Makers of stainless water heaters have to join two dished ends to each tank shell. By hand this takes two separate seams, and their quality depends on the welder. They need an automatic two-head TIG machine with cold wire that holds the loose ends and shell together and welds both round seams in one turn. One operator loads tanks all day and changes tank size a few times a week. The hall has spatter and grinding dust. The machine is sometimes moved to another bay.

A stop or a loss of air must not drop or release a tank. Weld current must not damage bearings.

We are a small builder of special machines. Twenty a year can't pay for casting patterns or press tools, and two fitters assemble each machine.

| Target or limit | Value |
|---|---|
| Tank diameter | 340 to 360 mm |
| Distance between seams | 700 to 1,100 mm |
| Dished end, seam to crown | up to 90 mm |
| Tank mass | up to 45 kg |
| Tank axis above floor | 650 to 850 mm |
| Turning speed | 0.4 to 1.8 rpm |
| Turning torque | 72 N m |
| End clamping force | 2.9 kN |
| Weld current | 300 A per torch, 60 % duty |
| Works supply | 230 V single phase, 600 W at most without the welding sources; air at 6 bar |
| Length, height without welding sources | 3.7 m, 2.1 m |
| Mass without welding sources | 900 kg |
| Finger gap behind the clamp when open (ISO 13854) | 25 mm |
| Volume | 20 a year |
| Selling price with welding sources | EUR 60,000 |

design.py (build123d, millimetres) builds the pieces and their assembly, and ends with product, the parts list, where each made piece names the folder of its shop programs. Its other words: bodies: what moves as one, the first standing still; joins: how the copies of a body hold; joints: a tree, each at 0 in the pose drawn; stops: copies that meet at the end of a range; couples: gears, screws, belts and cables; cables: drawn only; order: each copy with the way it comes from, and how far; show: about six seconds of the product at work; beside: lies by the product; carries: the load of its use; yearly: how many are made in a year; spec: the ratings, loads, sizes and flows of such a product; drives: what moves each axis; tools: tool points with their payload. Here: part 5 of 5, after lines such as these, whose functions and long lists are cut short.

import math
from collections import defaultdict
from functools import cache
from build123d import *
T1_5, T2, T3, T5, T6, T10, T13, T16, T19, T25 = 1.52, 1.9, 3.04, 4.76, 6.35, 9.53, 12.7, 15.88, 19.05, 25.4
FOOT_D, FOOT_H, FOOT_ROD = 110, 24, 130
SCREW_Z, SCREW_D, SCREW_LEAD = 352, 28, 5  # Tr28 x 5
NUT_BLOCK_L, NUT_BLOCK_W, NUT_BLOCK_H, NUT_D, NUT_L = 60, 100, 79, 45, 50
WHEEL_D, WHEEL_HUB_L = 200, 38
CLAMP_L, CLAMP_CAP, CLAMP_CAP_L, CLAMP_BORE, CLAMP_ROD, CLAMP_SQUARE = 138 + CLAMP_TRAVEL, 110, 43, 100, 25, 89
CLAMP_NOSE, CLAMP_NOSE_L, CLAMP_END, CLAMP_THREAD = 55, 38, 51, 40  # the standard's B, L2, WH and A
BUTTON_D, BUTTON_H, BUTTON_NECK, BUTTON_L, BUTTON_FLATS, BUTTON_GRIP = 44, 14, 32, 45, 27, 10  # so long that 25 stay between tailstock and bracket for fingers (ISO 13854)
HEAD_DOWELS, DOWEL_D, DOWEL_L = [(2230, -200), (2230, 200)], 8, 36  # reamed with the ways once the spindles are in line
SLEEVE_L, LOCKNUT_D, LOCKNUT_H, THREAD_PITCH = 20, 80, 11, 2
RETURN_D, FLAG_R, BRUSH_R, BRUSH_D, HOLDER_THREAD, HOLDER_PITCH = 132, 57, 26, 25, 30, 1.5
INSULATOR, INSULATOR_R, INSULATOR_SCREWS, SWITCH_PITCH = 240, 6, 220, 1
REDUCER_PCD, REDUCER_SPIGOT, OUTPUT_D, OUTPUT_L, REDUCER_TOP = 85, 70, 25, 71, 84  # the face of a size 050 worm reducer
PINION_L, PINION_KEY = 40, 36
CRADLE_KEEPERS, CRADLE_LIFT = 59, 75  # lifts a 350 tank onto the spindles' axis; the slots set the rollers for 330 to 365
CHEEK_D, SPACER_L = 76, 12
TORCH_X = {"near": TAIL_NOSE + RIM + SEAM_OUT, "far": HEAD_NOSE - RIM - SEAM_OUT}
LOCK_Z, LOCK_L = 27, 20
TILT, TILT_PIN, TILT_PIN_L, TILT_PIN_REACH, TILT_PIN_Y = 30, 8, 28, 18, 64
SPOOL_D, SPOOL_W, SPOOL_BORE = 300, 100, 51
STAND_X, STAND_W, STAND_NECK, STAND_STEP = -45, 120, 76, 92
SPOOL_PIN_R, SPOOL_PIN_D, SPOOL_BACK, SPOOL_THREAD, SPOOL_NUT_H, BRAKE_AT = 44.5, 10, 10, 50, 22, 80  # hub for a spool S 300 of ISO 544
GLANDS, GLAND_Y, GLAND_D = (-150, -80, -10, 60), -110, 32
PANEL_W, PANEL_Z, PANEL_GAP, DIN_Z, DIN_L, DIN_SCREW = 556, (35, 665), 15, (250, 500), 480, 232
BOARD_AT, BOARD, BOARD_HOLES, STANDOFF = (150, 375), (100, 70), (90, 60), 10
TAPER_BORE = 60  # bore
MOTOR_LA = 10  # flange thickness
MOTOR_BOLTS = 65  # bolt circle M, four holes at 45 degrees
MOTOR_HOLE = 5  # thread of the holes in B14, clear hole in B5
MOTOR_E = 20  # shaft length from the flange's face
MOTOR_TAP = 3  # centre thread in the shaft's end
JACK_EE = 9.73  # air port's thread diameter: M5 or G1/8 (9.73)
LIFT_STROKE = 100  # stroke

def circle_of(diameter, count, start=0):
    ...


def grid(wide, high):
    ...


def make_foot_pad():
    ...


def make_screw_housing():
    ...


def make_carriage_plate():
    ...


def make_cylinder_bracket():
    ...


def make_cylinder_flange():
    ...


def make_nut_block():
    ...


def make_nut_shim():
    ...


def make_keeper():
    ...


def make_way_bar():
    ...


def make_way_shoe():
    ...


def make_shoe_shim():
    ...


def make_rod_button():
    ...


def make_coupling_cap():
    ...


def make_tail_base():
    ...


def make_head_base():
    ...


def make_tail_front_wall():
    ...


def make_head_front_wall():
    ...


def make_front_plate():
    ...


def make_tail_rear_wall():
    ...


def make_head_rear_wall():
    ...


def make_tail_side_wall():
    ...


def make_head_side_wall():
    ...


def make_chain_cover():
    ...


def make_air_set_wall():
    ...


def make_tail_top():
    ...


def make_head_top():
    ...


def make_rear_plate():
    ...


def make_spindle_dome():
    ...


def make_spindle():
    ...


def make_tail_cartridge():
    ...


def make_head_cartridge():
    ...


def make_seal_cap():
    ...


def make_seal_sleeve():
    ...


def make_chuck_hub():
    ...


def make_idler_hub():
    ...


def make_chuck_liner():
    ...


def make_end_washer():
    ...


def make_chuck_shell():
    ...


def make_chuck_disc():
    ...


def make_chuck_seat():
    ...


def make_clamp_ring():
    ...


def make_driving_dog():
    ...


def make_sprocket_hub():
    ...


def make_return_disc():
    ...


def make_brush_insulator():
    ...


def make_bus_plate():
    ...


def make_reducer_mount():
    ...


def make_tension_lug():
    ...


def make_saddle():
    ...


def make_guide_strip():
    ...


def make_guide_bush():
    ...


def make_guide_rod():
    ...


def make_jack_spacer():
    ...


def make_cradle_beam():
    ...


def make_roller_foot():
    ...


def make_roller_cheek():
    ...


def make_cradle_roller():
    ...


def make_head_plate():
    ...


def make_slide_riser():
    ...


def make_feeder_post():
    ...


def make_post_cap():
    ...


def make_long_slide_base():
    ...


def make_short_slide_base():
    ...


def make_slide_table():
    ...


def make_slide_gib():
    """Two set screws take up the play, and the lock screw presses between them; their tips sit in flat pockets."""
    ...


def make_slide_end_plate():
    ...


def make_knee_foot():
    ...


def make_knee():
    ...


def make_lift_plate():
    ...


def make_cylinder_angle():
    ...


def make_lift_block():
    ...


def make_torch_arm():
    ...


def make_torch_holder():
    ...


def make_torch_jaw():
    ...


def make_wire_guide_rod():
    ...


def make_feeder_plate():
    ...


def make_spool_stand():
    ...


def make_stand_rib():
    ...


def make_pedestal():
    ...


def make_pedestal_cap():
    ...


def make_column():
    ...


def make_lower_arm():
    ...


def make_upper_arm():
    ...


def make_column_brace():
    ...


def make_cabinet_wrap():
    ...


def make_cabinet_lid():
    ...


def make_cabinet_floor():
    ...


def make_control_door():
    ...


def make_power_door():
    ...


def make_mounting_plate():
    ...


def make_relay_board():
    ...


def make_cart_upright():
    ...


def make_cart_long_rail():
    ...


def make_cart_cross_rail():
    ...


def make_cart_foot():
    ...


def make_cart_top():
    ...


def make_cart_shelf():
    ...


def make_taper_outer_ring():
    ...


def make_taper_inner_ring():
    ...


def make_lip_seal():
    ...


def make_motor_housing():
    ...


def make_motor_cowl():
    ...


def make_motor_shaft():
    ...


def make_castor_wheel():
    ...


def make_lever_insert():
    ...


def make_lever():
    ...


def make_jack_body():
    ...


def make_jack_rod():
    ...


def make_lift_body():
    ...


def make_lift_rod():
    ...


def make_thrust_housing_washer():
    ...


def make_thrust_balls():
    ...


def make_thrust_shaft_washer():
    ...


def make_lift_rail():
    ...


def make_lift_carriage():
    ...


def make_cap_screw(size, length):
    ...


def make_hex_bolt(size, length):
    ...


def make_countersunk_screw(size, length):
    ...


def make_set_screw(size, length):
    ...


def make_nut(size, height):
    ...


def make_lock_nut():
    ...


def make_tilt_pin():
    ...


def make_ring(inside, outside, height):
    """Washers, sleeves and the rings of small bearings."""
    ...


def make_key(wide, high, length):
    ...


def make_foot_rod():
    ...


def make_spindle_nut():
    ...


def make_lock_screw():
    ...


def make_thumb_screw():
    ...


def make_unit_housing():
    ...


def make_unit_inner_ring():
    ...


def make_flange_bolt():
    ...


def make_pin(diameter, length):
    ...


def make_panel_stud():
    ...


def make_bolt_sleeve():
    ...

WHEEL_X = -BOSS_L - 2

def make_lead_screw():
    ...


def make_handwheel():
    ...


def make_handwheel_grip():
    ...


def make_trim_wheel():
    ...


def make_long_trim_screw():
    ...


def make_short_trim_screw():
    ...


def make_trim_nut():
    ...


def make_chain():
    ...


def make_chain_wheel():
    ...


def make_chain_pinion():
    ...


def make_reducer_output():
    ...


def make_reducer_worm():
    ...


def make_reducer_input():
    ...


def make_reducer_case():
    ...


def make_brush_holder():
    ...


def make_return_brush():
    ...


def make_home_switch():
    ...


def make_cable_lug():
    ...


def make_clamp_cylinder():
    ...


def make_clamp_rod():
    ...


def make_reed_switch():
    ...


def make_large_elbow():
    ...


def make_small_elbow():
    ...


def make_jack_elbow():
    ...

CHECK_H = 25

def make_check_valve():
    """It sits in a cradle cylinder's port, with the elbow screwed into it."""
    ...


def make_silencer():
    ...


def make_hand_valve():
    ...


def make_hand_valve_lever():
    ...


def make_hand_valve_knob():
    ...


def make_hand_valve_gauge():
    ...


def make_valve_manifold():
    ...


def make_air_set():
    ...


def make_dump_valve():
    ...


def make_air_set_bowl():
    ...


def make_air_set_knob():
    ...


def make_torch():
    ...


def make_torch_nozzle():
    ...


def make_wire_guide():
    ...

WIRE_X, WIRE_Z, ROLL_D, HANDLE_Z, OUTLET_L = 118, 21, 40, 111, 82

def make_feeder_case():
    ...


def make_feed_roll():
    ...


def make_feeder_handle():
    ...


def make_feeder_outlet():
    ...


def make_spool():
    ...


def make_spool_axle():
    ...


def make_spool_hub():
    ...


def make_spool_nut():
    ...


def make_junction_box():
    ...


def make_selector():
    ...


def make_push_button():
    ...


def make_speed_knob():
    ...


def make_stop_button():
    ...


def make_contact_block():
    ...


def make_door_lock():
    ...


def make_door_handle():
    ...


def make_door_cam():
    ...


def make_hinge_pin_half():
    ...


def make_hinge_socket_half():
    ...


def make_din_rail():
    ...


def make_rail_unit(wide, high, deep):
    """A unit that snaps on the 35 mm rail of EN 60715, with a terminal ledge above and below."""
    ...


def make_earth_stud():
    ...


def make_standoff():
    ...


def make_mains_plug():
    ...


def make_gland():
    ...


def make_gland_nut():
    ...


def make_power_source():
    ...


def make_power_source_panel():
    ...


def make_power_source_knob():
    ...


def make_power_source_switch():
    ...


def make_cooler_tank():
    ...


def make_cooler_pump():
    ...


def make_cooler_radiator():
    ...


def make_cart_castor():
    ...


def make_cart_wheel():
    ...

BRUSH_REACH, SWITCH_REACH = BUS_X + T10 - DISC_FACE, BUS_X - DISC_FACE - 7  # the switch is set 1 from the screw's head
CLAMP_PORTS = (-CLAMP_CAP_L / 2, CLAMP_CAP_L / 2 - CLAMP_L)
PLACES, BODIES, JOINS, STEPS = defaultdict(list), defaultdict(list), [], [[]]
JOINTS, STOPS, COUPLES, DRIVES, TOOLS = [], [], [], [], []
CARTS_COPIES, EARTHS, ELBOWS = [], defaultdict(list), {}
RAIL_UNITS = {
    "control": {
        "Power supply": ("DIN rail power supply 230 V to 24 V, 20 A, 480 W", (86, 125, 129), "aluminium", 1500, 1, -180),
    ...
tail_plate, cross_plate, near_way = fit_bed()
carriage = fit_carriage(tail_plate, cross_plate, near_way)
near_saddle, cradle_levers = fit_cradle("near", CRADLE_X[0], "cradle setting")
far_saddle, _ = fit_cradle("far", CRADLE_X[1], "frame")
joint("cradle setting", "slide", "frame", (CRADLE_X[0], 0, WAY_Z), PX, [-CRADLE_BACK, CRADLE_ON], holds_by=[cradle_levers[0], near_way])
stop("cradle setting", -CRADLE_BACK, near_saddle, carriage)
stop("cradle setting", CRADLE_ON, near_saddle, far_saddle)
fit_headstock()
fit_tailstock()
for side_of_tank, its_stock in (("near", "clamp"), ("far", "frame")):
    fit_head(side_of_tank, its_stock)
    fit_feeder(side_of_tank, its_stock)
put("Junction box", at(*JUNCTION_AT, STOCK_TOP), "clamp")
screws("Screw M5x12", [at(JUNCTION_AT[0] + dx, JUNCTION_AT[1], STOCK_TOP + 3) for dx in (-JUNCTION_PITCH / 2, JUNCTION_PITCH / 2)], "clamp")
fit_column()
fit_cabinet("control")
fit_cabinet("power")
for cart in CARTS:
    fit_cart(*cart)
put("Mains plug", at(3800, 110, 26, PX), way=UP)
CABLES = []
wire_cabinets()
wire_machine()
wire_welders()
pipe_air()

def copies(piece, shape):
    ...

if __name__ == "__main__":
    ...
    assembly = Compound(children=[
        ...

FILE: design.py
        *copies("Castor wheel", make_castor_wheel()),  # Castor wheel
        *copies("Bolt M10x20", make_hex_bolt(10, 20)),  # Bolt M10x20
        *copies("Foot rod", make_foot_rod()),  # Foot rod
        *copies("Nut M20", make_nut(20, 18)),  # Nut M20
        *copies("Foot pad", make_foot_pad()),  # Foot pad
        *copies("Carriage plate", make_carriage_plate()),  # Carriage plate
        *copies("Cylinder bracket", make_cylinder_bracket()),  # Cylinder bracket
        *copies("Nut block", make_nut_block()),  # Nut block
        *copies("Nut shim", make_nut_shim()),  # Nut shim
        *copies("Washer M10", make_ring(10.5, 20, 2)),  # Washer M10
        *copies("Screw M10x25", make_cap_screw(10, 25)),  # Screw M10x25
        *copies("Way bar", make_way_bar()),  # Way bar
        *copies("Screw M8x25", make_cap_screw(8, 25)),  # Screw M8x25
        *copies("Keeper", make_keeper()),  # Keeper
        *copies("Screw M8x30", make_cap_screw(8, 30)),  # Screw M8x30
        *copies("Lever insert", make_lever_insert()),  # Lever insert
        *copies("Lever", make_lever()),  # Lever
        *copies("Lead screw", make_lead_screw()),  # Lead screw
        *copies("Lead nut", make_ring(SCREW_D + 0.1, NUT_D - 0.03, NUT_L)),  # Lead nut
        *copies("Set screw M8x12", make_set_screw(8, 12)),  # Set screw M8x12
        *copies("Thrust housing washer", make_thrust_housing_washer()),  # Thrust housing washer
        *copies("Thrust balls", make_thrust_balls()),  # Thrust balls
        *copies("Thrust shaft washer", make_thrust_shaft_washer()),  # Thrust shaft washer
        *copies("Screw housing", make_screw_housing()),  # Screw housing
        *copies("Unit housing", make_unit_housing()),  # Unit housing
        *copies("Unit inner ring", make_unit_inner_ring()),  # Unit inner ring
        *copies("Screw M6x20", make_cap_screw(6, 20)),  # Screw M6x20
        *copies("Key 5x5x25", make_key(5, 5, 25)),  # Key 5x5x25
        *copies("Handwheel", make_handwheel()),  # Handwheel
        *copies("Washer M12", make_ring(13, 24, 2.5)),  # Washer M12
        *copies("Lock nut M12", make_lock_nut()),  # Lock nut M12
        *copies("Handwheel grip", make_handwheel_grip()),  # Handwheel grip
        *copies("Saddle", make_saddle()),  # Saddle
        *copies("Guide strip", make_guide_strip()),  # Guide strip
        *copies("Silencer", make_silencer()),  # Silencer
        *copies("Guide bush", make_guide_bush()),  # Guide bush
        *copies("Jack body", make_jack_body()),  # Jack body
        *copies("Jack rod", make_jack_rod()),  # Jack rod
        *copies("Jack elbow", make_jack_elbow()),  # Jack elbow
        *copies("Check valve", make_check_valve()),  # Check valve
        *copies("Jack spacer", make_jack_spacer()),  # Jack spacer
        *copies("Guide rod", make_guide_rod()),  # Guide rod
        *copies("Cradle beam", make_cradle_beam()),  # Cradle beam
        *copies("Screw M10x35", make_cap_screw(10, 35)),  # Screw M10x35
        *copies("Screw M10x60", make_cap_screw(10, 60)),  # Screw M10x60
        *copies("Roller foot", make_roller_foot()),  # Roller foot
        *copies("Roller cheek", make_roller_cheek()),  # Roller cheek
        *copies("Bolt M8x20", make_hex_bolt(8, 20)),  # Bolt M8x20
        *copies("Cradle roller", make_cradle_roller()),  # Cradle roller
        *copies("Roller bearing outer", make_ring(17.2, 28, 8)),  # Roller bearing outer
        *copies("Roller bearing inner", make_ring(12, 17.1, 8)),  # Roller bearing inner
        *copies("Roller spacer", make_ring(12.2, 16, SPACER_L)),  # Roller spacer
        *copies("Screw M12x55", make_cap_screw(12, 55)),  # Screw M12x55
        *copies("Bolt M10x25", make_hex_bolt(10, 25)),  # Bolt M10x25
        *copies("Head base", make_head_base()),  # Head base
        *copies("Head front wall", make_head_front_wall()),  # Head front wall
        *copies("Head rear wall", make_head_rear_wall()),  # Head rear wall
        *copies("Air set wall", make_air_set_wall()),  # Air set wall
        *copies("Head side wall", make_head_side_wall()),  # Head side wall
        *copies("Head top", make_head_top()),  # Head top
        *copies("Front plate", make_front_plate()),  # Front plate
        *copies("Tension lug", make_tension_lug()),  # Tension lug
        *copies("Head dowel", make_pin(DOWEL_D, DOWEL_L)),  # Head dowel
        *copies("Bolt M12x40", make_hex_bolt(12, 40)),  # Bolt M12x40
        *copies("Head cartridge", make_head_cartridge()),  # Head cartridge
        *copies("Taper outer ring", make_taper_outer_ring()),  # Taper outer ring
        *copies("Taper inner ring", make_taper_inner_ring()),  # Taper inner ring
        *copies("Seal cap", make_seal_cap()),  # Seal cap
        *copies("Lip seal", make_lip_seal()),  # Lip seal
        *copies("Screw M6x25", make_cap_screw(6, 25)),  # Screw M6x25
        *copies("Spindle", make_spindle()),  # Spindle
        *copies("Seal sleeve", make_seal_sleeve()),  # Seal sleeve
        *copies("Spindle nut", make_spindle_nut()),  # Spindle nut
        *copies("Key 14x9x28", make_key(14, 9, 28)),  # Key 14x9x28
        *copies("Chuck hub", make_chuck_hub()),  # Chuck hub
        *copies("Idler hub", make_idler_hub()),  # Idler hub
        *copies("Chuck liner", make_chuck_liner()),  # Chuck liner
        *copies("Bolt sleeve", make_bolt_sleeve()),  # Bolt sleeve
        *copies("End washer", make_end_washer()),  # End washer
        *copies("Bolt M12x30", make_hex_bolt(12, 30)),  # Bolt M12x30
        *copies("Chuck disc", make_chuck_disc()),  # Chuck disc
        *copies("Driving dog", make_driving_dog()),  # Driving dog
        *copies("Chuck shell", make_chuck_shell()),  # Chuck shell
        *copies("Chuck seat", make_chuck_seat()),  # Chuck seat
        *copies("Clamp ring", make_clamp_ring()),  # Clamp ring
        *copies("Bolt M12x35", make_hex_bolt(12, 35)),  # Bolt M12x35
        *copies("Sprocket hub", make_sprocket_hub()),  # Sprocket hub
        *copies("Chain wheel", make_chain_wheel()),  # Chain wheel
        *copies("Return disc", make_return_disc()),  # Return disc
        *copies("Countersunk screw M8x35", make_countersunk_screw(8, 35)),  # Countersunk screw M8x35
        *copies("Screw M6x12", make_cap_screw(6, 12)),  # Screw M6x12
        *copies("Reducer case", make_reducer_case()),  # Reducer case
        *copies("Reducer output", make_reducer_output()),  # Reducer output
        *copies("Reducer worm", make_reducer_worm()),  # Reducer worm
        *copies("Reducer input", make_reducer_input()),  # Reducer input
        *copies("Reducer mount", make_reducer_mount()),  # Reducer mount
        *copies("Countersunk screw M8x20", make_countersunk_screw(8, 20)),  # Countersunk screw M8x20
        *copies("Key 8x7x36", make_key(8, 7, PINION_KEY)),  # Key 8x7x36
        *copies("Chain pinion", make_chain_pinion()),  # Chain pinion
        *copies("Set screw M6x12", make_set_screw(6, 12)),  # Set screw M6x12
        *copies("Screw M8x20", make_cap_screw(8, 20)),  # Screw M8x20
        *copies("Chain", make_chain()),  # Chain
        *copies("Large washer", make_ring(8.4, 24, 2)),  # Large washer
        *copies("Nut M8", make_nut(8, 6.8)),  # Nut M8
        *copies("Bolt M8x35", make_hex_bolt(8, 35)),  # Bolt M8x35
        *copies("Chain cover", make_chain_cover()),  # Chain cover
        *copies("Brush insulator", make_brush_insulator()),  # Brush insulator
        *copies("Washer M6", make_ring(6.4, 12, 1.6)),  # Washer M6
        *copies("Bolt M6x25", make_hex_bolt(6, 25)),  # Bolt M6x25
        *copies("Bolt M6x12", make_hex_bolt(6, 12)),  # Bolt M6x12
        *copies("Bus plate", make_bus_plate()),  # Bus plate
        *copies("Brush holder", make_brush_holder()),  # Brush holder
        *copies("Return brush", make_return_brush()),  # Return brush
        *copies("Home switch", make_home_switch()),  # Home switch
        *copies("Cable lug", make_cable_lug()),  # Cable lug
        *copies("Bolt M8x12", make_hex_bolt(8, 12)),  # Bolt M8x12
        *copies("Motor housing", make_motor_housing()),  # Motor housing
        *copies("Motor cowl", make_motor_cowl()),  # Motor cowl
        *copies("Motor shaft", make_motor_shaft()),  # Motor shaft
        *copies("Bolt M5x16", make_hex_bolt(5, 16)),  # Bolt M5x16
        *copies("Valve manifold", make_valve_manifold()),  # Valve manifold
        *copies("Screw M6x50", make_cap_screw(6, 50)),  # Screw M6x50
        *copies("Air set", make_air_set()),  # Air set
        *copies("Dump valve", make_dump_valve()),  # Dump valve
        *copies("Air set bowl", make_air_set_bowl()),  # Air set bowl
        *copies("Air set knob", make_air_set_knob()),  # Air set knob
        *copies("Screw M6x10", make_cap_screw(6, 10)),  # Screw M6x10
        *copies("Way shoe", make_way_shoe()),  # Way shoe
        *copies("Shoe shim", make_shoe_shim()),  # Shoe shim
        *copies("Tail base", make_tail_base()),  # Tail base
        *copies("Tail front wall", make_tail_front_wall()),  # Tail front wall
        *copies("Tail rear wall", make_tail_rear_wall()),  # Tail rear wall
        *copies("Tail side wall", make_tail_side_wall()),  # Tail side wall
        *copies("Tail top", make_tail_top()),  # Tail top
        *copies("Rear plate", make_rear_plate()),  # Rear plate
        *copies("Rod button", make_rod_button()),  # Rod button
        *copies("Coupling cap", make_coupling_cap()),  # Coupling cap
        *copies("Countersunk screw M6x35", make_countersunk_screw(6, 35)),  # Countersunk screw M6x35
        *copies("Screw M8x35", make_cap_screw(8, 35)),  # Screw M8x35
        *copies("Tail cartridge", make_tail_cartridge()),  # Tail cartridge
        *copies("Spindle dome", make_spindle_dome()),  # Spindle dome
        *copies("Bolt M8x25", make_hex_bolt(8, 25)),  # Bolt M8x25
        *copies("Clamp cylinder", make_clamp_cylinder()),  # Clamp cylinder
        *copies("Clamp rod", make_clamp_rod()),  # Clamp rod
        *copies("Cylinder flange", make_cylinder_flange()),  # Cylinder flange
        *copies("Countersunk screw M10x40", make_countersunk_screw(10, 40)),  # Countersunk screw M10x40
        *copies("Large elbow", make_large_elbow()),  # Large elbow
        *copies("Bolt M10x40", make_hex_bolt(10, 40)),  # Bolt M10x40
        *copies("Hand valve", make_hand_valve()),  # Hand valve
        *copies("Hand valve lever", make_hand_valve_lever()),  # Hand valve lever
        *copies("Hand valve gauge", make_hand_valve_gauge()),  # Hand valve gauge
        *copies("Hand valve knob", make_hand_valve_knob()),  # Hand valve knob
        *copies("Head plate", make_head_plate()),  # Head plate
        *copies("Slide riser", make_slide_riser()),  # Slide riser
        *copies("Feeder post", make_feeder_post()),  # Feeder post
        *copies("Post cap", make_post_cap()),  # Post cap
        *copies("Screw M10x30", make_cap_screw(10, 30)),  # Screw M10x30
        *copies("Long slide base", make_long_slide_base()),  # Long slide base
        *copies("Slide table", make_slide_table()),  # Slide table
        *copies("Slide gib", make_slide_gib()),  # Slide gib
        *copies("Set screw M6x20", make_set_screw(6, 20)),  # Set screw M6x20
        *copies("Gib nut", make_nut(6, 3)),  # Gib nut
        *copies("Long trim screw", make_long_trim_screw()),  # Long trim screw
        *copies("Long trim nut", make_trim_nut()),  # Long trim nut
        *copies("Slide end plate", make_slide_end_plate()),  # Slide end plate
        *copies("Trim wheel", make_trim_wheel()),  # Trim wheel
        *copies("Set screw M5x8", make_set_screw(5, 8)),  # Set screw M5x8
        *copies("Lock screw", make_lock_screw()),  # Lock screw
        *copies("Knee foot", make_knee_foot()),  # Knee foot
        *copies("Knee", make_knee()),  # Knee
        *copies("Short slide base", make_short_slide_base()),  # Short slide base
        *copies("Short trim screw", make_short_trim_screw()),  # Short trim screw
        *copies("Short trim nut", make_trim_nut()),  # Short trim nut
        *copies("Lift plate", make_lift_plate()),  # Lift plate
        *copies("Lift rail", make_lift_rail()),  # Lift rail
        *copies("Lift carriage", make_lift_carriage()),  # Lift carriage
        *copies("Screw M4x20", make_cap_screw(4, 20)),  # Screw M4x20
        *copies("Cylinder angle", make_cylinder_angle()),  # Cylinder angle
        *copies("Screw M6x16", make_cap_screw(6, 16)),  # Screw M6x16
        *copies("Lift body", make_lift_body()),  # Lift body
        *copies("Lift rod", make_lift_rod()),  # Lift rod
        *copies("Reed switch", make_reed_switch()),  # Reed switch
        *copies("Small elbow", make_small_elbow()),  # Small elbow
        *copies("Nose nut", make_nut(22, 8)),  # Nose nut
        *copies("Rod nut", make_nut(10, 5)),  # Rod nut
        *copies("Lift block", make_lift_block()),  # Lift block
        *copies("Torch arm", make_torch_arm()),  # Torch arm
        *copies("Tilt pin", make_tilt_pin()),  # Tilt pin
        *copies("Screw M4x35", make_cap_screw(4, 35)),  # Screw M4x35
        *copies("Torch holder", make_torch_holder()),  # Torch holder
        *copies("Wire guide rod", make_wire_guide_rod()),  # Wire guide rod
        *copies("Wire guide", make_wire_guide()),  # Wire guide
        *copies("Thumb screw", make_thumb_screw()),  # Thumb screw
        *copies("Torch", make_torch()),  # Torch
        *copies("Torch nozzle", make_torch_nozzle()),  # Torch nozzle
        *copies("Torch jaw", make_torch_jaw()),  # Torch jaw
        *copies("Screw M5x35", make_cap_screw(5, 35)),  # Screw M5x35
        *copies("Feeder plate", make_feeder_plate()),  # Feeder plate
        *copies("Spool stand", make_spool_stand()),  # Spool stand
        *copies("Stand rib", make_stand_rib()),  # Stand rib
        *copies("Screw M10x20", make_cap_screw(10, 20)),  # Screw M10x20
        *copies("Feeder case", make_feeder_case()),  # Feeder case
        *copies("Feed roll", make_feed_roll()),  # Feed roll
        *copies("Feeder handle", make_feeder_handle()),  # Feeder handle
        *copies("Feeder outlet", make_feeder_outlet()),  # Feeder outlet
        *copies("Bolt M8x16", make_hex_bolt(8, 16)),  # Bolt M8x16
        *copies("Spool axle", make_spool_axle()),  # Spool axle
        *copies("Spool hub", make_spool_hub()),  # Spool hub
        *copies("Spool nut", make_spool_nut()),  # Spool nut
        *copies("Bolt M12x25", make_hex_bolt(12, 25)),  # Bolt M12x25
        *copies("Spool", make_spool()),  # Spool
        *copies("Spool wire", make_ring(200, 272, SPOOL_W - 10)),  # Spool wire
        *copies("Junction box", make_junction_box()),  # Junction box
        *copies("Screw M5x12", make_cap_screw(5, 12)),  # Screw M5x12
        *copies("Pedestal", make_pedestal()),  # Pedestal
        *copies("Pedestal cap", make_pedestal_cap()),  # Pedestal cap
        *copies("Lower arm", make_lower_arm()),  # Lower arm
        *copies("Column", make_column()),  # Column
        *copies("Upper arm", make_upper_arm()),  # Upper arm
        *copies("Column brace", make_column_brace()),  # Column brace
        *copies("Screw M12x20", make_cap_screw(12, 20)),  # Screw M12x20
        *copies("Control cabinet", make_cabinet_wrap()),  # Control cabinet
        *copies("Flange bolt", make_flange_bolt()),  # Flange bolt
        *copies("Panel stud", make_panel_stud()),  # Panel stud
        *copies("Nut M6", make_nut(6, 5.2)),  # Nut M6
        *copies("Control cabinet floor", make_cabinet_floor()),  # Control cabinet floor
        *copies("Earth stud", make_earth_stud()),  # Earth stud
        *copies("Nut M5", make_nut(5, 4.7)),  # Nut M5
        *copies("Control cabinet lid", make_cabinet_lid()),  # Control cabinet lid
        *copies("Hinge pin half", make_hinge_pin_half()),  # Hinge pin half
        *copies("Gland", make_gland()),  # Gland
        *copies("Gland nut", make_gland_nut()),  # Gland nut
        *copies("Panel spacer", make_ring(6.4, 16, PANEL_GAP)),  # Panel spacer
        *copies("Mounting plate", make_mounting_plate()),  # Mounting plate
        *copies("Din rail", make_din_rail()),  # Din rail
        *copies("Power supply", make_rail_unit(*RAIL_UNITS["control"]["Power supply"][1])),  # Power supply
        *copies("Controller", make_rail_unit(*RAIL_UNITS["control"]["Controller"][1])),  # Controller
        *copies("Safety relay", make_rail_unit(*RAIL_UNITS["control"]["Safety relay"][1])),  # Safety relay
        *copies("Analogue module", make_rail_unit(*RAIL_UNITS["control"]["Analogue module"][1])),  # Analogue module
        *copies("Fuse terminals", make_rail_unit(*RAIL_UNITS["control"]["Fuse terminals"][1])),  # Fuse terminals
        *copies("Near feeder driver", make_rail_unit(*RAIL_UNITS["control"]["Near feeder driver"][1])),  # Near feeder driver
        *copies("Far feeder driver", make_rail_unit(*RAIL_UNITS["control"]["Far feeder driver"][1])),  # Far feeder driver
        *copies("Control terminals", make_rail_unit(*RAIL_UNITS["control"]["Control terminals"][1])),  # Control terminals
        *copies("Screw M5x10", make_cap_screw(5, 10)),  # Screw M5x10
        *copies("Standoff", make_standoff()),  # Standoff
        *copies("Relay board", make_relay_board()),  # Relay board
        *copies("Screw M3x6", make_cap_screw(3, 6)),  # Screw M3x6
        *copies("Control door", make_control_door()),  # Control door
        *copies("Hinge socket half", make_hinge_socket_half()),  # Hinge socket half
        *copies("Selector", make_selector()),  # Selector
        *copies("Contact block", make_contact_block()),  # Contact block
        *copies("Yellow button", make_push_button()),  # Yellow button
        *copies("Black button", make_push_button()),  # Black button
        *copies("Speed knob", make_speed_knob()),  # Speed knob
        *copies("Stop button", make_stop_button()),  # Stop button
        *copies("Lamp", make_push_button()),  # Lamp
        *copies("Door lock", make_door_lock()),  # Door lock
        *copies("Door handle", make_door_handle()),  # Door handle
        *copies("Door cam", make_door_cam()),  # Door cam
        *copies("Power cabinet", make_cabinet_wrap()),  # Power cabinet
        *copies("Power cabinet floor", make_cabinet_floor()),  # Power cabinet floor
        *copies("Power cabinet lid", make_cabinet_lid()),  # Power cabinet lid
        *copies("Breaker", make_rail_unit(*RAIL_UNITS["power"]["Breaker"][1])),  # Breaker
        *copies("Contactor", make_rail_unit(*RAIL_UNITS["power"]["Contactor"][1])),  # Contactor
        *copies("Inverter", make_rail_unit(*RAIL_UNITS["power"]["Inverter"][1])),  # Inverter
        *copies("Power terminals", make_rail_unit(*RAIL_UNITS["power"]["Power terminals"][1])),  # Power terminals
        *copies("Power door", make_power_door()),  # Power door
        *copies("Cart upright", make_cart_upright()),  # Cart upright
        *copies("Cart long rail", make_cart_long_rail()),  # Cart long rail
        *copies("Cart cross rail", make_cart_cross_rail()),  # Cart cross rail
        *copies("Cart foot", make_cart_foot()),  # Cart foot
        *copies("Cart shelf", make_cart_shelf()),  # Cart shelf
        *copies("Cart top", make_cart_top()),  # Cart top
        *copies("Cart castor", make_cart_castor()),  # Cart castor
        *copies("Cart wheel", make_cart_wheel()),  # Cart wheel
        *copies("Cooler tank", make_cooler_tank()),  # Cooler tank
        *copies("Cooler pump", make_cooler_pump()),  # Cooler pump
        *copies("Cooler radiator", make_cooler_radiator()),  # Cooler radiator
        *copies("Power source", make_power_source()),  # Power source
        *copies("Power source panel", make_power_source_panel()),  # Power source panel
        *copies("Power source knob", make_power_source_knob()),  # Power source knob
        *copies("Power source switch", make_power_source_switch()),  # Power source switch
        *copies("Power source socket", make_ring(12, 26, 24)),  # Power source socket
        *copies("Mains plug", make_mains_plug()),  # Mains plug
    ])

TEAL, ORANGE, CREAM, GREEN = "#3c9bb2 paint", "#f56f1e paint", "#f3f2de paint", "#cbe6cc paint"
STEEL, SHEET, SHAFT, IRON, BRONZE, ALLOY, LAMINATE = "mild steel S235", "steel DC01", "steel C45", "cast iron", "phosphor bronze", "aluminium 6061-T6", "phenolic laminate"
PIECES = {}


def made(material, finish, *names, **more):
    for name in names:
        PIECES[name] = {"folder": name.lower().replace(" ", "_"), "material": material, "finish": finish, **more}


def bought(name, sold_as, finish=None, grams=None, material=None, threads=None):
    PIECES[name] = {key: value for key, value in {"bought": sold_as, "finish": finish, "grams": grams, "material": material, "threads": threads}.items() if value}


def thread(male, size, pitch, start, end):
    return {"male": male, "d": size, "pitch": pitch, "from": start, "to": end}


made(STEEL, TEAL, "Bed side", "Tail end plate", "Head end plate", "Cross plate", "Leg", "Leg plate", "Gusset", "Castor pad", "Foot pad", "Carriage plate", "Cylinder bracket",
     "Cylinder flange", "Keeper", "Tail base", "Head base", "Tail front wall", "Head front wall", "Tail rear wall", "Head rear wall", "Tail side wall", "Head side wall", "Air set wall",
     "Tail top", "Head top", "Rear plate", "Spindle dome", "Tail cartridge", "Head cartridge", "Seal cap", "Chuck hub", "End washer", "Chuck disc", "Chuck seat", "Reducer mount", "Saddle",
     "Cradle beam", "Roller foot", "Roller cheek", "Head plate", "Slide riser", "Feeder post", "Post cap", "Knee foot", "Knee", "Feeder plate", "Spool stand", "Stand rib", "Pedestal",
     "Pedestal cap", "Column", "Lower arm", "Upper arm", "Column brace", "Cart upright", "Cart long rail", "Cart cross rail", "Cart foot", "Cart top", "Cart shelf",
     "Front plate", "Tension lug", "Chain cover", "Idler hub")
made(STEEL, ORANGE, "Chuck shell", inside=TEAL)
made(STEEL, ORANGE, "Driving dog", "Cradle roller")
made(STEEL, "steel", "Way", "Back way", "Sprocket hub")
made(SHEET, "steel", "Nut shim", "Shoe shim")
made(STEEL, "zinc steel", "Clamp ring", "Jack spacer")
made(STEEL, "blackened steel", "Nut block", "Coupling cap")
made(SHAFT, "steel", "Way bar", "Spindle", "Seal sleeve", "Rod button", "Guide rod")
made(IRON, TEAL, "Screw housing", "Long slide base", "Short slide base", "Slide table")
made(BRONZE, "bronze", "Way shoe", "Guide bush", "Guide strip", "Slide end plate", "Slide gib")
made(ALLOY, "aluminium", "Lift plate", "Cylinder angle", "Lift block", "Torch holder", "Torch jaw", "Wire guide rod")
made("stainless steel 303", "stainless steel", "Torch arm")
made("copper", "copper", "Return disc", "Bus plate")
made(LAMINATE, "brown plastic", "Brush insulator", "Chuck liner")
made("galvanised steel DX51D", "zinc steel", "Mounting plate")
made("FR4", "green plastic", "Relay board")
for cabinet, colour in (("Control", CREAM), ("Power", GREEN)):
    made(SHEET, colour, f"{cabinet} cabinet", folder="cabinet_wrap")
    made(SHEET, colour, f"{cabinet} cabinet floor", folder="cabinet_floor")
    made(SHEET, colour, f"{cabinet} cabinet lid", folder="cabinet_lid")
    made(SHEET, colour, f"{cabinet} door")
PIECES["Rod button"]["threads"] = [thread(False, 20, 1.5, (0, 0, 0), (0, 0, BUTTON_L))]
PIECES["Brush insulator"]["threads"] = [thread(False, 12, SWITCH_PITCH, (FLAG_R, 0, 0), (FLAG_R, 0, T13))]

for fastener in PLACES:
    kind, _, size = fastener.rpartition(" ")
    if standard := {"Screw": "ISO4762", "Bolt": "ISO4017", "Countersunk screw": "ISO10642", "Set screw": "ISO4026", "Nut": "ISO4032", "Lock nut": "ISO7040", "Washer": "ISO7089"}.get(kind):
        if size.startswith("M"):
            bought(fastener, f"{standard} {size}")
    elif kind == "Key":
        bought(fastener, f"parallel key DIN 6885 A {size}", "steel", material=SHAFT)
bought("Foot rod", f"ROD M20x{FOOT_ROD}")
bought("Rod nut", "ISO4035 M10x1.25")
bought("Nose nut", "lock nut M22 x 1.5", "zinc steel", 16, "steel", [thread(False, 22, 1.5, (0, 0, 0), (0, 0, 8))])
bought("Spindle nut", "bearing lock nut KM12, M60 x 2", "blackened steel", 170, "steel", [thread(False, TAPER_BORE, THREAD_PITCH, (0, 0, 0), (0, 0, LOCKNUT_H))])
bought("Lock screw", "flat knurled thumb screw DIN 653, M6 x 20", "blackened steel", 22, "steel", [thread(True, 6, 1, (0, 0, 0), (0, 0, -LOCK_L))])
bought("Thumb screw", "knurled thumb screw M6 x 25, brass", "brass", 30, "brass", [thread(True, 6, 1, (0, 0, 0), (0, 0, -25))])
bought("Roller spacer", "spacer sleeve 12.2 x 16 x 12", "zinc steel", 8, "steel")
bought("Panel spacer", "spacer sleeve 6.4 x 16 x 15", "zinc steel", 20, "steel")
bought("Standoff", "hexagon standoff M3 x 10, male and female", "brass", 2, "brass", [thread(True, 3, 0.5, (0, 0, 0), (0, 0, -6)), thread(False, 3, 0.5, (0, 0, STANDOFF), (0, 0, STANDOFF - 7))])
bought("Earth stud", "weld stud M5 x 12, ISO 13918 PT, steel 4.8, copper plated", "copper", 2, STEEL, [thread(True, 5, 0.8, (0, 0, 2), (0, 0, 12))])
bought("Unit housing", "oval flange bearing unit UCFL203, self-aligning, bore 17", TEAL, 397, "cast iron and bearing steel")
bought("Unit inner ring", "oval flange bearing unit UCFL203, self-aligning, bore 17", "ground steel", 83, "bearing steel 100Cr6")
bought("Gib nut", "ISO4035 M6")
bought("Head dowel", f"ISO2338 {DOWEL_D}x{DOWEL_L}")
bought("Panel stud", "STUD M6x30")
bought("Large washer", "large washer ISO 7093, 8.4 x 24 x 2", "zinc steel", 6, "steel")
bought("Flange bolt", "hexagon flange bolt M6 x 12", "zinc steel", 7, "steel", [thread(True, 6, 1, (0, 0, 0), (0, 0, -12))])
bought("Bolt sleeve", "insulating flanged sleeve for an M12 bolt, glass epoxy G10", "#c9c58a plastic", 4, "glass epoxy")
bought("Silencer", "sintered bronze silencer G1/8", "bronze", 8, "sintered bronze", [thread(True, JACK_EE, 0.907, (0, 0, 0), (0, 0, -5))])
SPOOL_HUB = "wire spool hub for a 51 bore, with drive pin, adjustable friction brake inside and hand nut"
bought("Spool axle", SPOOL_HUB, "zinc steel", 1450, "steel", [thread(False, 12, 1.75, (0, 0, STAND_X), (0, 0, STAND_X + 20))])
bought("Spool hub", SPOOL_HUB, "white plastic", 290, "PA6-GF30", [thread(True, SPOOL_THREAD, 3, (0, 0, SPOOL_W - 5), (0, 0, SPOOL_W + SPOOL_NUT_H))])
bought("Spool nut", "hand nut M50 x 3 for a wire spool hub", "black plastic", 70, "PA6-GF30", [thread(False, SPOOL_THREAD, 3, (0, 0, 0), (0, 0, SPOOL_NUT_H - 2))])
bought("Roller bearing outer", "BEARING 6001")
bought("Roller bearing inner", "BEARING 6001")
bought("Tilt pin", f"hardened dowel pin ISO 8734, {TILT_PIN} x {TILT_PIN_L}", "ground steel", 11, "bearing steel 100Cr6")
LEAD_SET = "lead screw Tr28 x 5 with machined ends and round bronze nut"
bought("Lead screw", LEAD_SET, "steel", 3100, SHAFT, [thread(True, 12, 1.75, (0, 0, WHEEL_X - WHEEL_HUB_L + 1), (0, 0, WHEEL_X - WHEEL_HUB_L - 19))])
bought("Lead nut", LEAD_SET, "bronze", 450, BRONZE)
for length, grams in (("Long", 140), ("Short", 110)):
    bought(f"{length} trim screw", f"lead screw Tr12 x 2, {length.lower()}, with machined ends and bronze slide nut", "steel", grams, SHAFT)
    bought(f"{length} trim nut", f"lead screw Tr12 x 2, {length.lower()}, with machined ends and bronze slide nut", "bronze", 90, BRONZE)
bought("Handwheel", "spoked handwheel DIN 950, 200, bore 16 with keyway", "chrome", 2200, IRON, [thread(False, 8, 1.25, (0, WHEEL_D / 2 - 12, WHEEL_HUB_L + 17), (0, WHEEL_D / 2 - 12, WHEEL_HUB_L + 5))])
bought("Handwheel grip", "revolving handle M8, 78 long", "black plastic", 70, "bakelite", [thread(True, 8, 1.25, (0, 0, 0), (0, 0, -11))])
bought("Trim wheel", "spoked handwheel DIN 950, 100, bore 8 with set screw thread", "chrome", 380, IRON, [thread(False, 5, 0.8, (0, 12, 6), (0, 4, 6))])
bought("Chain", "roller chain 10B-1, 56 pitches", "steel", 840, "steel")
bought("Chain wheel", "plate sprocket 10B-1, 34 teeth, bore 80, four bolt holes", "steel", 1150, SHAFT)
bought("Chain pinion", "sprocket 10B-1, 17 teeth, hub 40 long, bore 25, keyway 8", "steel", 900, SHAFT, [thread(False, 6, 1, (30, 0, PINION_L / 2), (15.8, 0, PINION_L / 2))])
REDUCER = "double worm reducer, sizes 030 and 050, 400:1, 135 N m, IEC 56 B14 input, with output shaft"
bought("Reducer case", REDUCER, GREEN, 3100, "aluminium A380", [thread(False, 8, 1.25, (0, y, z), (14, y, z)) for y, z in circle_of(REDUCER_PCD, 4, 45)])
bought("Reducer output", REDUCER, "steel", 1400, "steel and bronze")
bought("Reducer worm", REDUCER, "steel", 600, "steel and bronze")
bought("Reducer input", REDUCER, "steel", 150, "steel")
BRUSH = "screw-in weld return brush holder M30 x 1.5 with sprung copper-graphite brush 25 across, 150 A continuous, 200 A at 60 % duty"
bought("Brush holder", BRUSH, "brass", 230, "brass", [thread(True, HOLDER_THREAD, HOLDER_PITCH, (0, 0, 0), (0, 0, -12))])
bought("Return brush", BRUSH, "copper", 105, "copper-graphite")
bought("Home switch", "inductive proximity switch M12, 24 V PNP, weld-field immune, with plug", "nickel", 40, "brass", [thread(True, 12, SWITCH_PITCH, (0, 0, 0), (0, 0, -SWITCH_REACH))])
bought("Reed switch", "cylinder reed switch 24 V with snap-on clip", "black plastic", 15, "PA6")
bought("Cable lug", "cable lug 50 mm2, M8", "copper", 30, "copper")
CLAMP = "tie-rod air cylinder ISO 15552, 100 x 220, cushioned at both ends, magnetic piston, two reed switches, 4712 N at 6 bar"
bought("Clamp cylinder", CLAMP, "aluminium", 5000, "aluminium", [*[thread(False, 10, 1.5, (x, y, 0), (x, y, -16)) for x, y in grid(CLAMP_SQUARE, CLAMP_SQUARE)],
                                                              *[thread(False, 20.96, 1.814, (0, CLAMP_CAP / 2, z), (0, CLAMP_CAP / 2 - 11, z)) for z in CLAMP_PORTS]])
bought("Clamp rod", CLAMP, "chrome", 2500, SHAFT, [thread(True, 20, 1.5, (0, 0, CLAMP_END), (0, 0, CLAMP_END + CLAMP_THREAD))])
bought("Large elbow", "push-in speed control elbow G1/2, 10 mm tube, with pilot check valve and bleed button", "#4f7fc8 plastic", 140, "brass and PBT", [thread(True, 20.96, 1.814, (0, 0, 0), (0, 0, -9.4))])
bought("Small elbow", "push-in speed control elbow G1/8, 8 mm tube", "nickel", 20, "brass and PBT", [thread(True, 9.73, 0.907, (0, 0, 0), (0, 0, -3.8))])
bought("Jack elbow", "push-in dual speed control elbow G1/8, 8 mm tube, meter-in and meter-out", "nickel", 30, "brass and PBT", [thread(True, 9.73, 0.907, (0, 0, 0), (0, 0, -3.8))])
bought("Check valve", "pilot check valve G1/8, male and female, with push-in pilot port for 4 mm tube", "nickel", 45, "brass", [thread(True, JACK_EE, 0.907, (0, 0, 0), (0, 0, -3.8)), thread(False, JACK_EE, 0.907, (0, 0, CHECK_H), (0, 0, CHECK_H - 7))])
for sold_as, parts in {
    "hand lever air valve 5/3, spring-centred, open to exhaust in the middle, with regulator, gauge and bracket": (("Hand valve", "aluminium", 450), ("Hand valve lever", "black plastic", 80), ("Hand valve knob", "black plastic", 40), ("Hand valve gauge", "white plastic", 90)),
    "valve manifold with four 5/3 solenoid valves, 24 V 3 W, open to exhaust in the middle, with double pilot check valves for the two torch lifts, and wiring duct": (("Valve manifold", "#e9e6e0 paint", 1700),),
    "air filter, regulator and lubricator G3/8 with gauge, pressure switch, shut-off valve, soft-start dump valve 24 V 3 W and bracket": (
        ("Air set", "aluminium", 1100), ("Dump valve", "aluminium", 380), ("Air set bowl", "#f2ee9a plastic", 130), ("Air set knob", "black plastic", 60)),
    "water-cooled TIG machine torch 400 A with insulated barrel": (("Torch", "#6d6478 plastic", 480), ("Torch nozzle", "#eea199 plastic", 30)),
    "cold wire guide tube 8 mm with tip": (("Wire guide", "brass", 30),),
    "wire feed unit, printed motor 24 V 60 W, 40:1 gearbox, 40 mm roll": (("Feeder case", "#c9cbd2 paint", 4200), ("Feed roll", "steel", 180)),
    "spool 300 x 100 with 12.5 kg of 1.0 mm stainless wire": (("Spool", "white plastic", 750), ("Spool wire", "stainless steel", 12500)),
    "junction box IP65, 84 x 80 x 76, with terminals and glands": (("Junction box", "white plastic", 220),),
    "weld-on lift-off hinge 12 x 60": (("Hinge pin half", "steel", 35), ("Hinge socket half", "steel", 25)),
    "quarter-turn cabinet lock with handle and cam": (("Door lock", "chrome", 110), ("Door handle", "chrome", 80), ("Door cam", "zinc steel", 25)),
    "top-hat rail 35 x 7.5, 480 long": (("Din rail", "zinc steel", 160),),
    "inverter TIG power source 300 A, 3 x 380 V": (("Power source", "#ecebc0 paint", 38000), ("Power source panel", "#2b2826 paint", 1200), ("Power source knob", "#c4c8d2 plastic", 10), ("Power source switch", "chrome", 15), ("Power source socket", "brass", 90)),
    "torch water cooler 230 V 250 W, 3.8 l/min": (("Cooler tank", "stainless steel", 9000), ("Cooler pump", "#2f66b8 paint", 6500), ("Cooler radiator", "#8f97a6 paint", 4500)),
    "swivel castor 50, stem M10, 50 kg": (("Cart castor", "zinc steel", 130), ("Cart wheel", "#c8552a plastic", 45)),
}.items():
    for piece, finish, grams in parts:
        bought(piece, sold_as, finish, grams)
PIECES["Hinge pin half"]["material"] = PIECES["Hinge socket half"]["material"] = STEEL
PIECES["Feeder case"]["threads"] = [thread(False, 8, 1.25, (WIRE_X, -82, HANDLE_Z), (WIRE_X, -68, HANDLE_Z)), thread(False, 12, 1.75, (WIRE_X, -82, WIRE_Z), (WIRE_X, -70, WIRE_Z))]
bought("Feeder handle", "fixed handle M8, 28 x 60", "black plastic", 50, "bakelite", [thread(True, 8, 1.25, (0, 0, 0), (0, 0, -12))])
bought("Feeder outlet", "wire outlet adapter M12 for a 9 mm conduit", "brass", 150, "brass", [thread(True, 12, 1.75, (0, 0, 0), (0, 0, -10))])
PIECES["Hand valve"]["threads"] = [thread(False, 6, 1, (x, 0, 0), (x, 0, -7)) for x in (-15, 15)]
PIECES["Cart castor"]["threads"] = [thread(True, 10, 1.5, (0, 0, 0), (0, 0, 15))]
PIECES["Door lock"]["threads"] = [thread(True, 22, 1.5, (0, 0, 0), (0, 0, -18))]
for piece, sold_as, finish in (("Selector", "selector switch head 22 mm, 2 positions", "black plastic"), ("Yellow button", "push button head 22 mm, yellow", "#d9c84a plastic"),
                               ("Black button", "push button head 22 mm, black", "black plastic"), ("Speed knob", "potentiometer head 22 mm with dial and knob", "black plastic"),
                               ("Stop button", "emergency stop head 22 mm, 40 mm mushroom, twist release", "red plastic"), ("Lamp", "signal lamp head 22 mm, white", "white plastic")):
    bought(piece, sold_as, finish, 25, "PA6", [thread(True, 22, 1.5, (0, 0, 0), (0, 0, -16))])
bought("Contact block", "back element for a 22 mm head, with nut and screw terminals, 24 V 6 A", "dark grey plastic", 28, "PA6", [thread(False, 22, 1.5, (0, 0, -T1_5), (0, 0, -T1_5 - 16))])
bought("Mains plug", "mains plug IEC 60309, 230 V 16 A, 2 poles and earth", "#2f66b8 plastic", 130, "PA6")
bought("Gland", "cable gland M32 x 1.5 with multi-hole insert", "black plastic", 30, "PA6", [thread(True, GLAND_D, 1.5, (0, 0, 0), (0, 0, -11))])
bought("Gland nut", "lock nut M32 x 1.5", "black plastic", 7, "PA6", [thread(False, GLAND_D, 1.5, (0, 0, 0), (0, 0, 7))])
for units in RAIL_UNITS.values():
    for piece, (sold_as, _, finish, grams, _, _) in units.items():
        bought(piece, sold_as, finish, grams)
bought("Taper outer ring", "taper roller bearing 30212, 60 x 110 x 23.75", "ground steel", 290, "bearing steel 100Cr6")
bought("Taper inner ring", "taper roller bearing 30212, 60 x 110 x 23.75", "ground steel", 590, "bearing steel 100Cr6 ring and rollers, pressed steel cage")
bought("Lip seal", "rotary shaft seal 70 x 90 x 10, type A, nbr", "black rubber", 55, "rubber")
MOTOR = "IEC induction motor 56 B14, 0.09 kW, 1340 rpm, 230/400 V"
bought("Motor housing", MOTOR, GREEN, 2640, "aluminium", [thread(False, MOTOR_HOLE, 0.8, (x, y, 0), (x, y, -MOTOR_LA)) for x, y in circle_of(MOTOR_BOLTS, 4, 45)])
bought("Motor cowl", MOTOR, GREEN, 90, "mild steel")
bought("Motor shaft", MOTOR, "steel", 270, "steel C45", [thread(False, MOTOR_TAP, 0.5, (0, 0, MOTOR_E), (0, 0, MOTOR_E - 2 * MOTOR_TAP))])
CASTOR = "heavy swivel castor, top plate 140 x 110, 160 x 50 polyurethane on cast iron, 600 kg"
bought("Castor plate", CASTOR, TEAL, 950, "zinc steel")
bought("Castor fork", CASTOR, ORANGE, 1400, "zinc steel")
bought("Castor wheel", CASTOR, "#e8863c plastic", 2400, "cast iron with a polyurethane tread")
bought("Lever insert", "adjustable clamping lever M10 x 25, lever 78 mm, zinc", "blackened steel", 40, "mild steel", [thread(True, 10, 1.5, (0, 0, 0), (0, 0, -25))])
bought("Lever", "adjustable clamping lever M10 x 25, lever 78 mm, zinc", "chrome", 101, "zinc die casting")
bought("Jack body", "compact air cylinder 50 x 75, inside thread M10", "aluminium", 775, "aluminium", [thread(False, 8, 1.25, (-23.25, -23.25, 0), (-23.25, -23.25, 16)),
       thread(False, 8, 1.25, (-23.25, -23.25, 120), (-23.25, -23.25, 104)),
       thread(False, 8, 1.25, (-23.25, 23.25, 0), (-23.25, 23.25, 16)),
       thread(False, 8, 1.25, (-23.25, 23.25, 120), (-23.25, 23.25, 104)),
       thread(False, 8, 1.25, (23.25, -23.25, 0), (23.25, -23.25, 16)),
       thread(False, 8, 1.25, (23.25, -23.25, 120), (23.25, -23.25, 104)),
       thread(False, 8, 1.25, (23.25, 23.25, 0), (23.25, 23.25, 16)),
       thread(False, 8, 1.25, (23.25, 23.25, 120), (23.25, 23.25, 104)),
       thread(False, 9.73, 0.907, (0, -32.75, 8.2), (0, -25.25, 8.2)),
       thread(False, 9.73, 0.907, (0, -32.75, 111.8), (0, -25.25, 111.8))])
bought("Jack rod", "compact air cylinder 50 x 75, inside thread M10", "stainless steel", 172, "stainless steel", [thread(False, 10, 1.5, (0, 0, 128), (0, 0, 112))])

bought("Lift body", "round air cylinder 25 x 100, magnetic piston, 295 N at 6 bar", "aluminium", 213, "stainless steel 304 and aluminium", [thread(True, 22, 1.5, (0, 0, 0), (0, 0, 22)),
       thread(False, 9.73, 0.907, (0, 15, -8.5), (0, 10, -8.5)),
       thread(False, 9.73, 0.907, (0, 15, -155.5), (0, 10, -155.5))])
bought("Lift rod", "round air cylinder 25 x 100, magnetic piston, 295 N at 6 bar", "chrome", 137, "stainless steel", [thread(True, 10, 1.25, (0, 0, 28), (0, 0, 50))])
bought("Thrust housing washer", "thrust ball bearing 51104, 20 x 35 x 10", "ground steel", 14, "bearing steel 100Cr6")
bought("Thrust balls", "thrust ball bearing 51104, 20 x 35 x 10", "bright steel", 10, "bearing steel 100Cr6 balls in a pressed steel cage")
bought("Thrust shaft washer", "thrust ball bearing 51104, 20 x 35 x 10", "ground steel", 15, "bearing steel 100Cr6")
bought("Lift rail", "profile rail and carriage 15, standard, 210 long, 11.4 kN", "ground steel", 305, "bearing steel")
bought("Lift carriage", "profile rail and carriage 15, standard, 210 long, 11.4 kN", "ground steel", 180, "bearing steel", [thread(False, 4, 0.7, (-13, -13, 28), (-13, -13, 23)),
       thread(False, 4, 0.7, (-13, 13, 28), (-13, 13, 23)),
       thread(False, 4, 0.7, (13, -13, 28), (13, -13, 23)),
       thread(False, 4, 0.7, (13, 13, 28), (13, 13, 23))])

BOTH = lambda axis, value: {f"{head} {axis}": value for head in TORCH_X}

product = {
    "name": "Two-head circumferential welding machine",
    "yearly": 20,
    "pieces": PIECES,
    "bodies": dict(BODIES),
    "joins": JOINS,
    # With the tailstock far forward, the near cradle is first moved out of the chuck's way; each range is given with the other joints at rest
    "joints": JOINTS,
    "stops": STOPS,
    "couples": COUPLES,
    "drives": DRIVES,
    "tools": TOOLS,
    # Supply rails
    #   230 V, 10 A: works supply > breaker > contactor > inverter (0.2 kW, 1.4 A, limited to 0.8 A) > spindle motor (0.09 kW, 0.65 A); breaker > 24 V supply
    #   24 V, 20 A: supply > fuse terminals, from which five branches run
    #     2 A: controller, analogue module and the safety relay's own coil circuit (1.3 A)
    #     1 A: switches, reed switches, buttons and lamp, on leads of 0.25 mm2 (0.3 A)
    #     2 A, through the safety relay: dump valve, the controller's valve outputs, the contactor's coil and the relay board (1.1 A)
    #     6.3 A twice, each through a contact of the safety relay: the feeder drivers (limited to 6 A, for motors of 3.5 A)
    #   380 V, 32 A: works supply > each power source, which feeds its cooler; weld current 300 A > torch lead > torch, and back by the head chuck, spindle, disc, brushes and return lead
    # Controller outputs: inverter's run (link cable), feeder drivers' run, four valves (manifold cable), lamp (door loom), relay board > a start cable to each power source
    #   The commons of the valves' groups are on the safety relay's 24 V; that of the relay board's group is on 0 V
    # Controller inputs: the safety relay's signal contact; home switch, pressure switch and far reed switch by their own cables; near lift's and clamp's reed switches by the junction box; buttons by the door loom
    # Analogue module: both speed knobs in, by a screened lead; 0 to 10 V out to the inverter (link cable) and to each feeder driver
    # The stop button opens the safety relay by a lead of its own. That cuts all eight drives: it drops the contactor, both feeder drivers, both start relays, the four valves and the dump valve, which empties the air lines
    #   The pilot check valves then hold cradles, torches and clamp where they are, so that no tank falls; the bleed buttons in the clamp's ports free the tailstock. The controller ends its cycle, and waits for a reset
    # The clamp moves only while its lever is held. The worms hold the spindle: no brake
    # Earth: plug > power terminals > each mounting plate, cabinet floor and door, the motor, and a bolt on the headstock
    # Air, 6 bar: works supply > air set > dump valve > manifold > four valves > both cradles (up only, with a pilot line to the check valve in each port) and both torch lifts; manifold > hand valve > clamp cylinder
    "cables": CABLES,
    "order": STEPS[0],
    "beside": CARTS_COPIES,
    "carries": [{"on": ["Chuck shell-1", "Chuck shell-2"], "newtons": 500}],
    "show": [
        {"move": {"handwheel": 720, **BOTH("cradle lift", CRADLE_LIFT)}, "seconds": 0.8},
        {"move": {"clamp": 170}, "seconds": 1},
        {"move": {**BOTH("cradle lift", 0), **BOTH("seam trim wheel", -900), **BOTH("cross trim wheel", -1800), **BOTH("height trim wheel", 1800)}, "seconds": 0.7},
        {"move": BOTH("torch lift", LIFT_STROKE), "seconds": 0.7},
        {"move": {"spindle": 370, "idler": 370, **BOTH("wire feed", 1440), **BOTH("spool", 210)}, "seconds": 3, "steady": True},
        {"move": {**BOTH("torch lift", 0), **BOTH("cradle lift", CRADLE_LIFT)}, "seconds": 0.7},
        {"move": {"clamp": 0}, "seconds": 0.8},
    ],
    # The mass is an estimate: 745 kg for the machine with both cabinets, and 25 kg of wire; the two loaded carts that stand beside it weigh 170 kg more
    "spec": {"grams": 770000, "volts": 230, "watts": 600, "loads": [{"joint": "clamp", "newtons": 2900}, {"joint": "spindle", "newton_metres": 72}]},
}
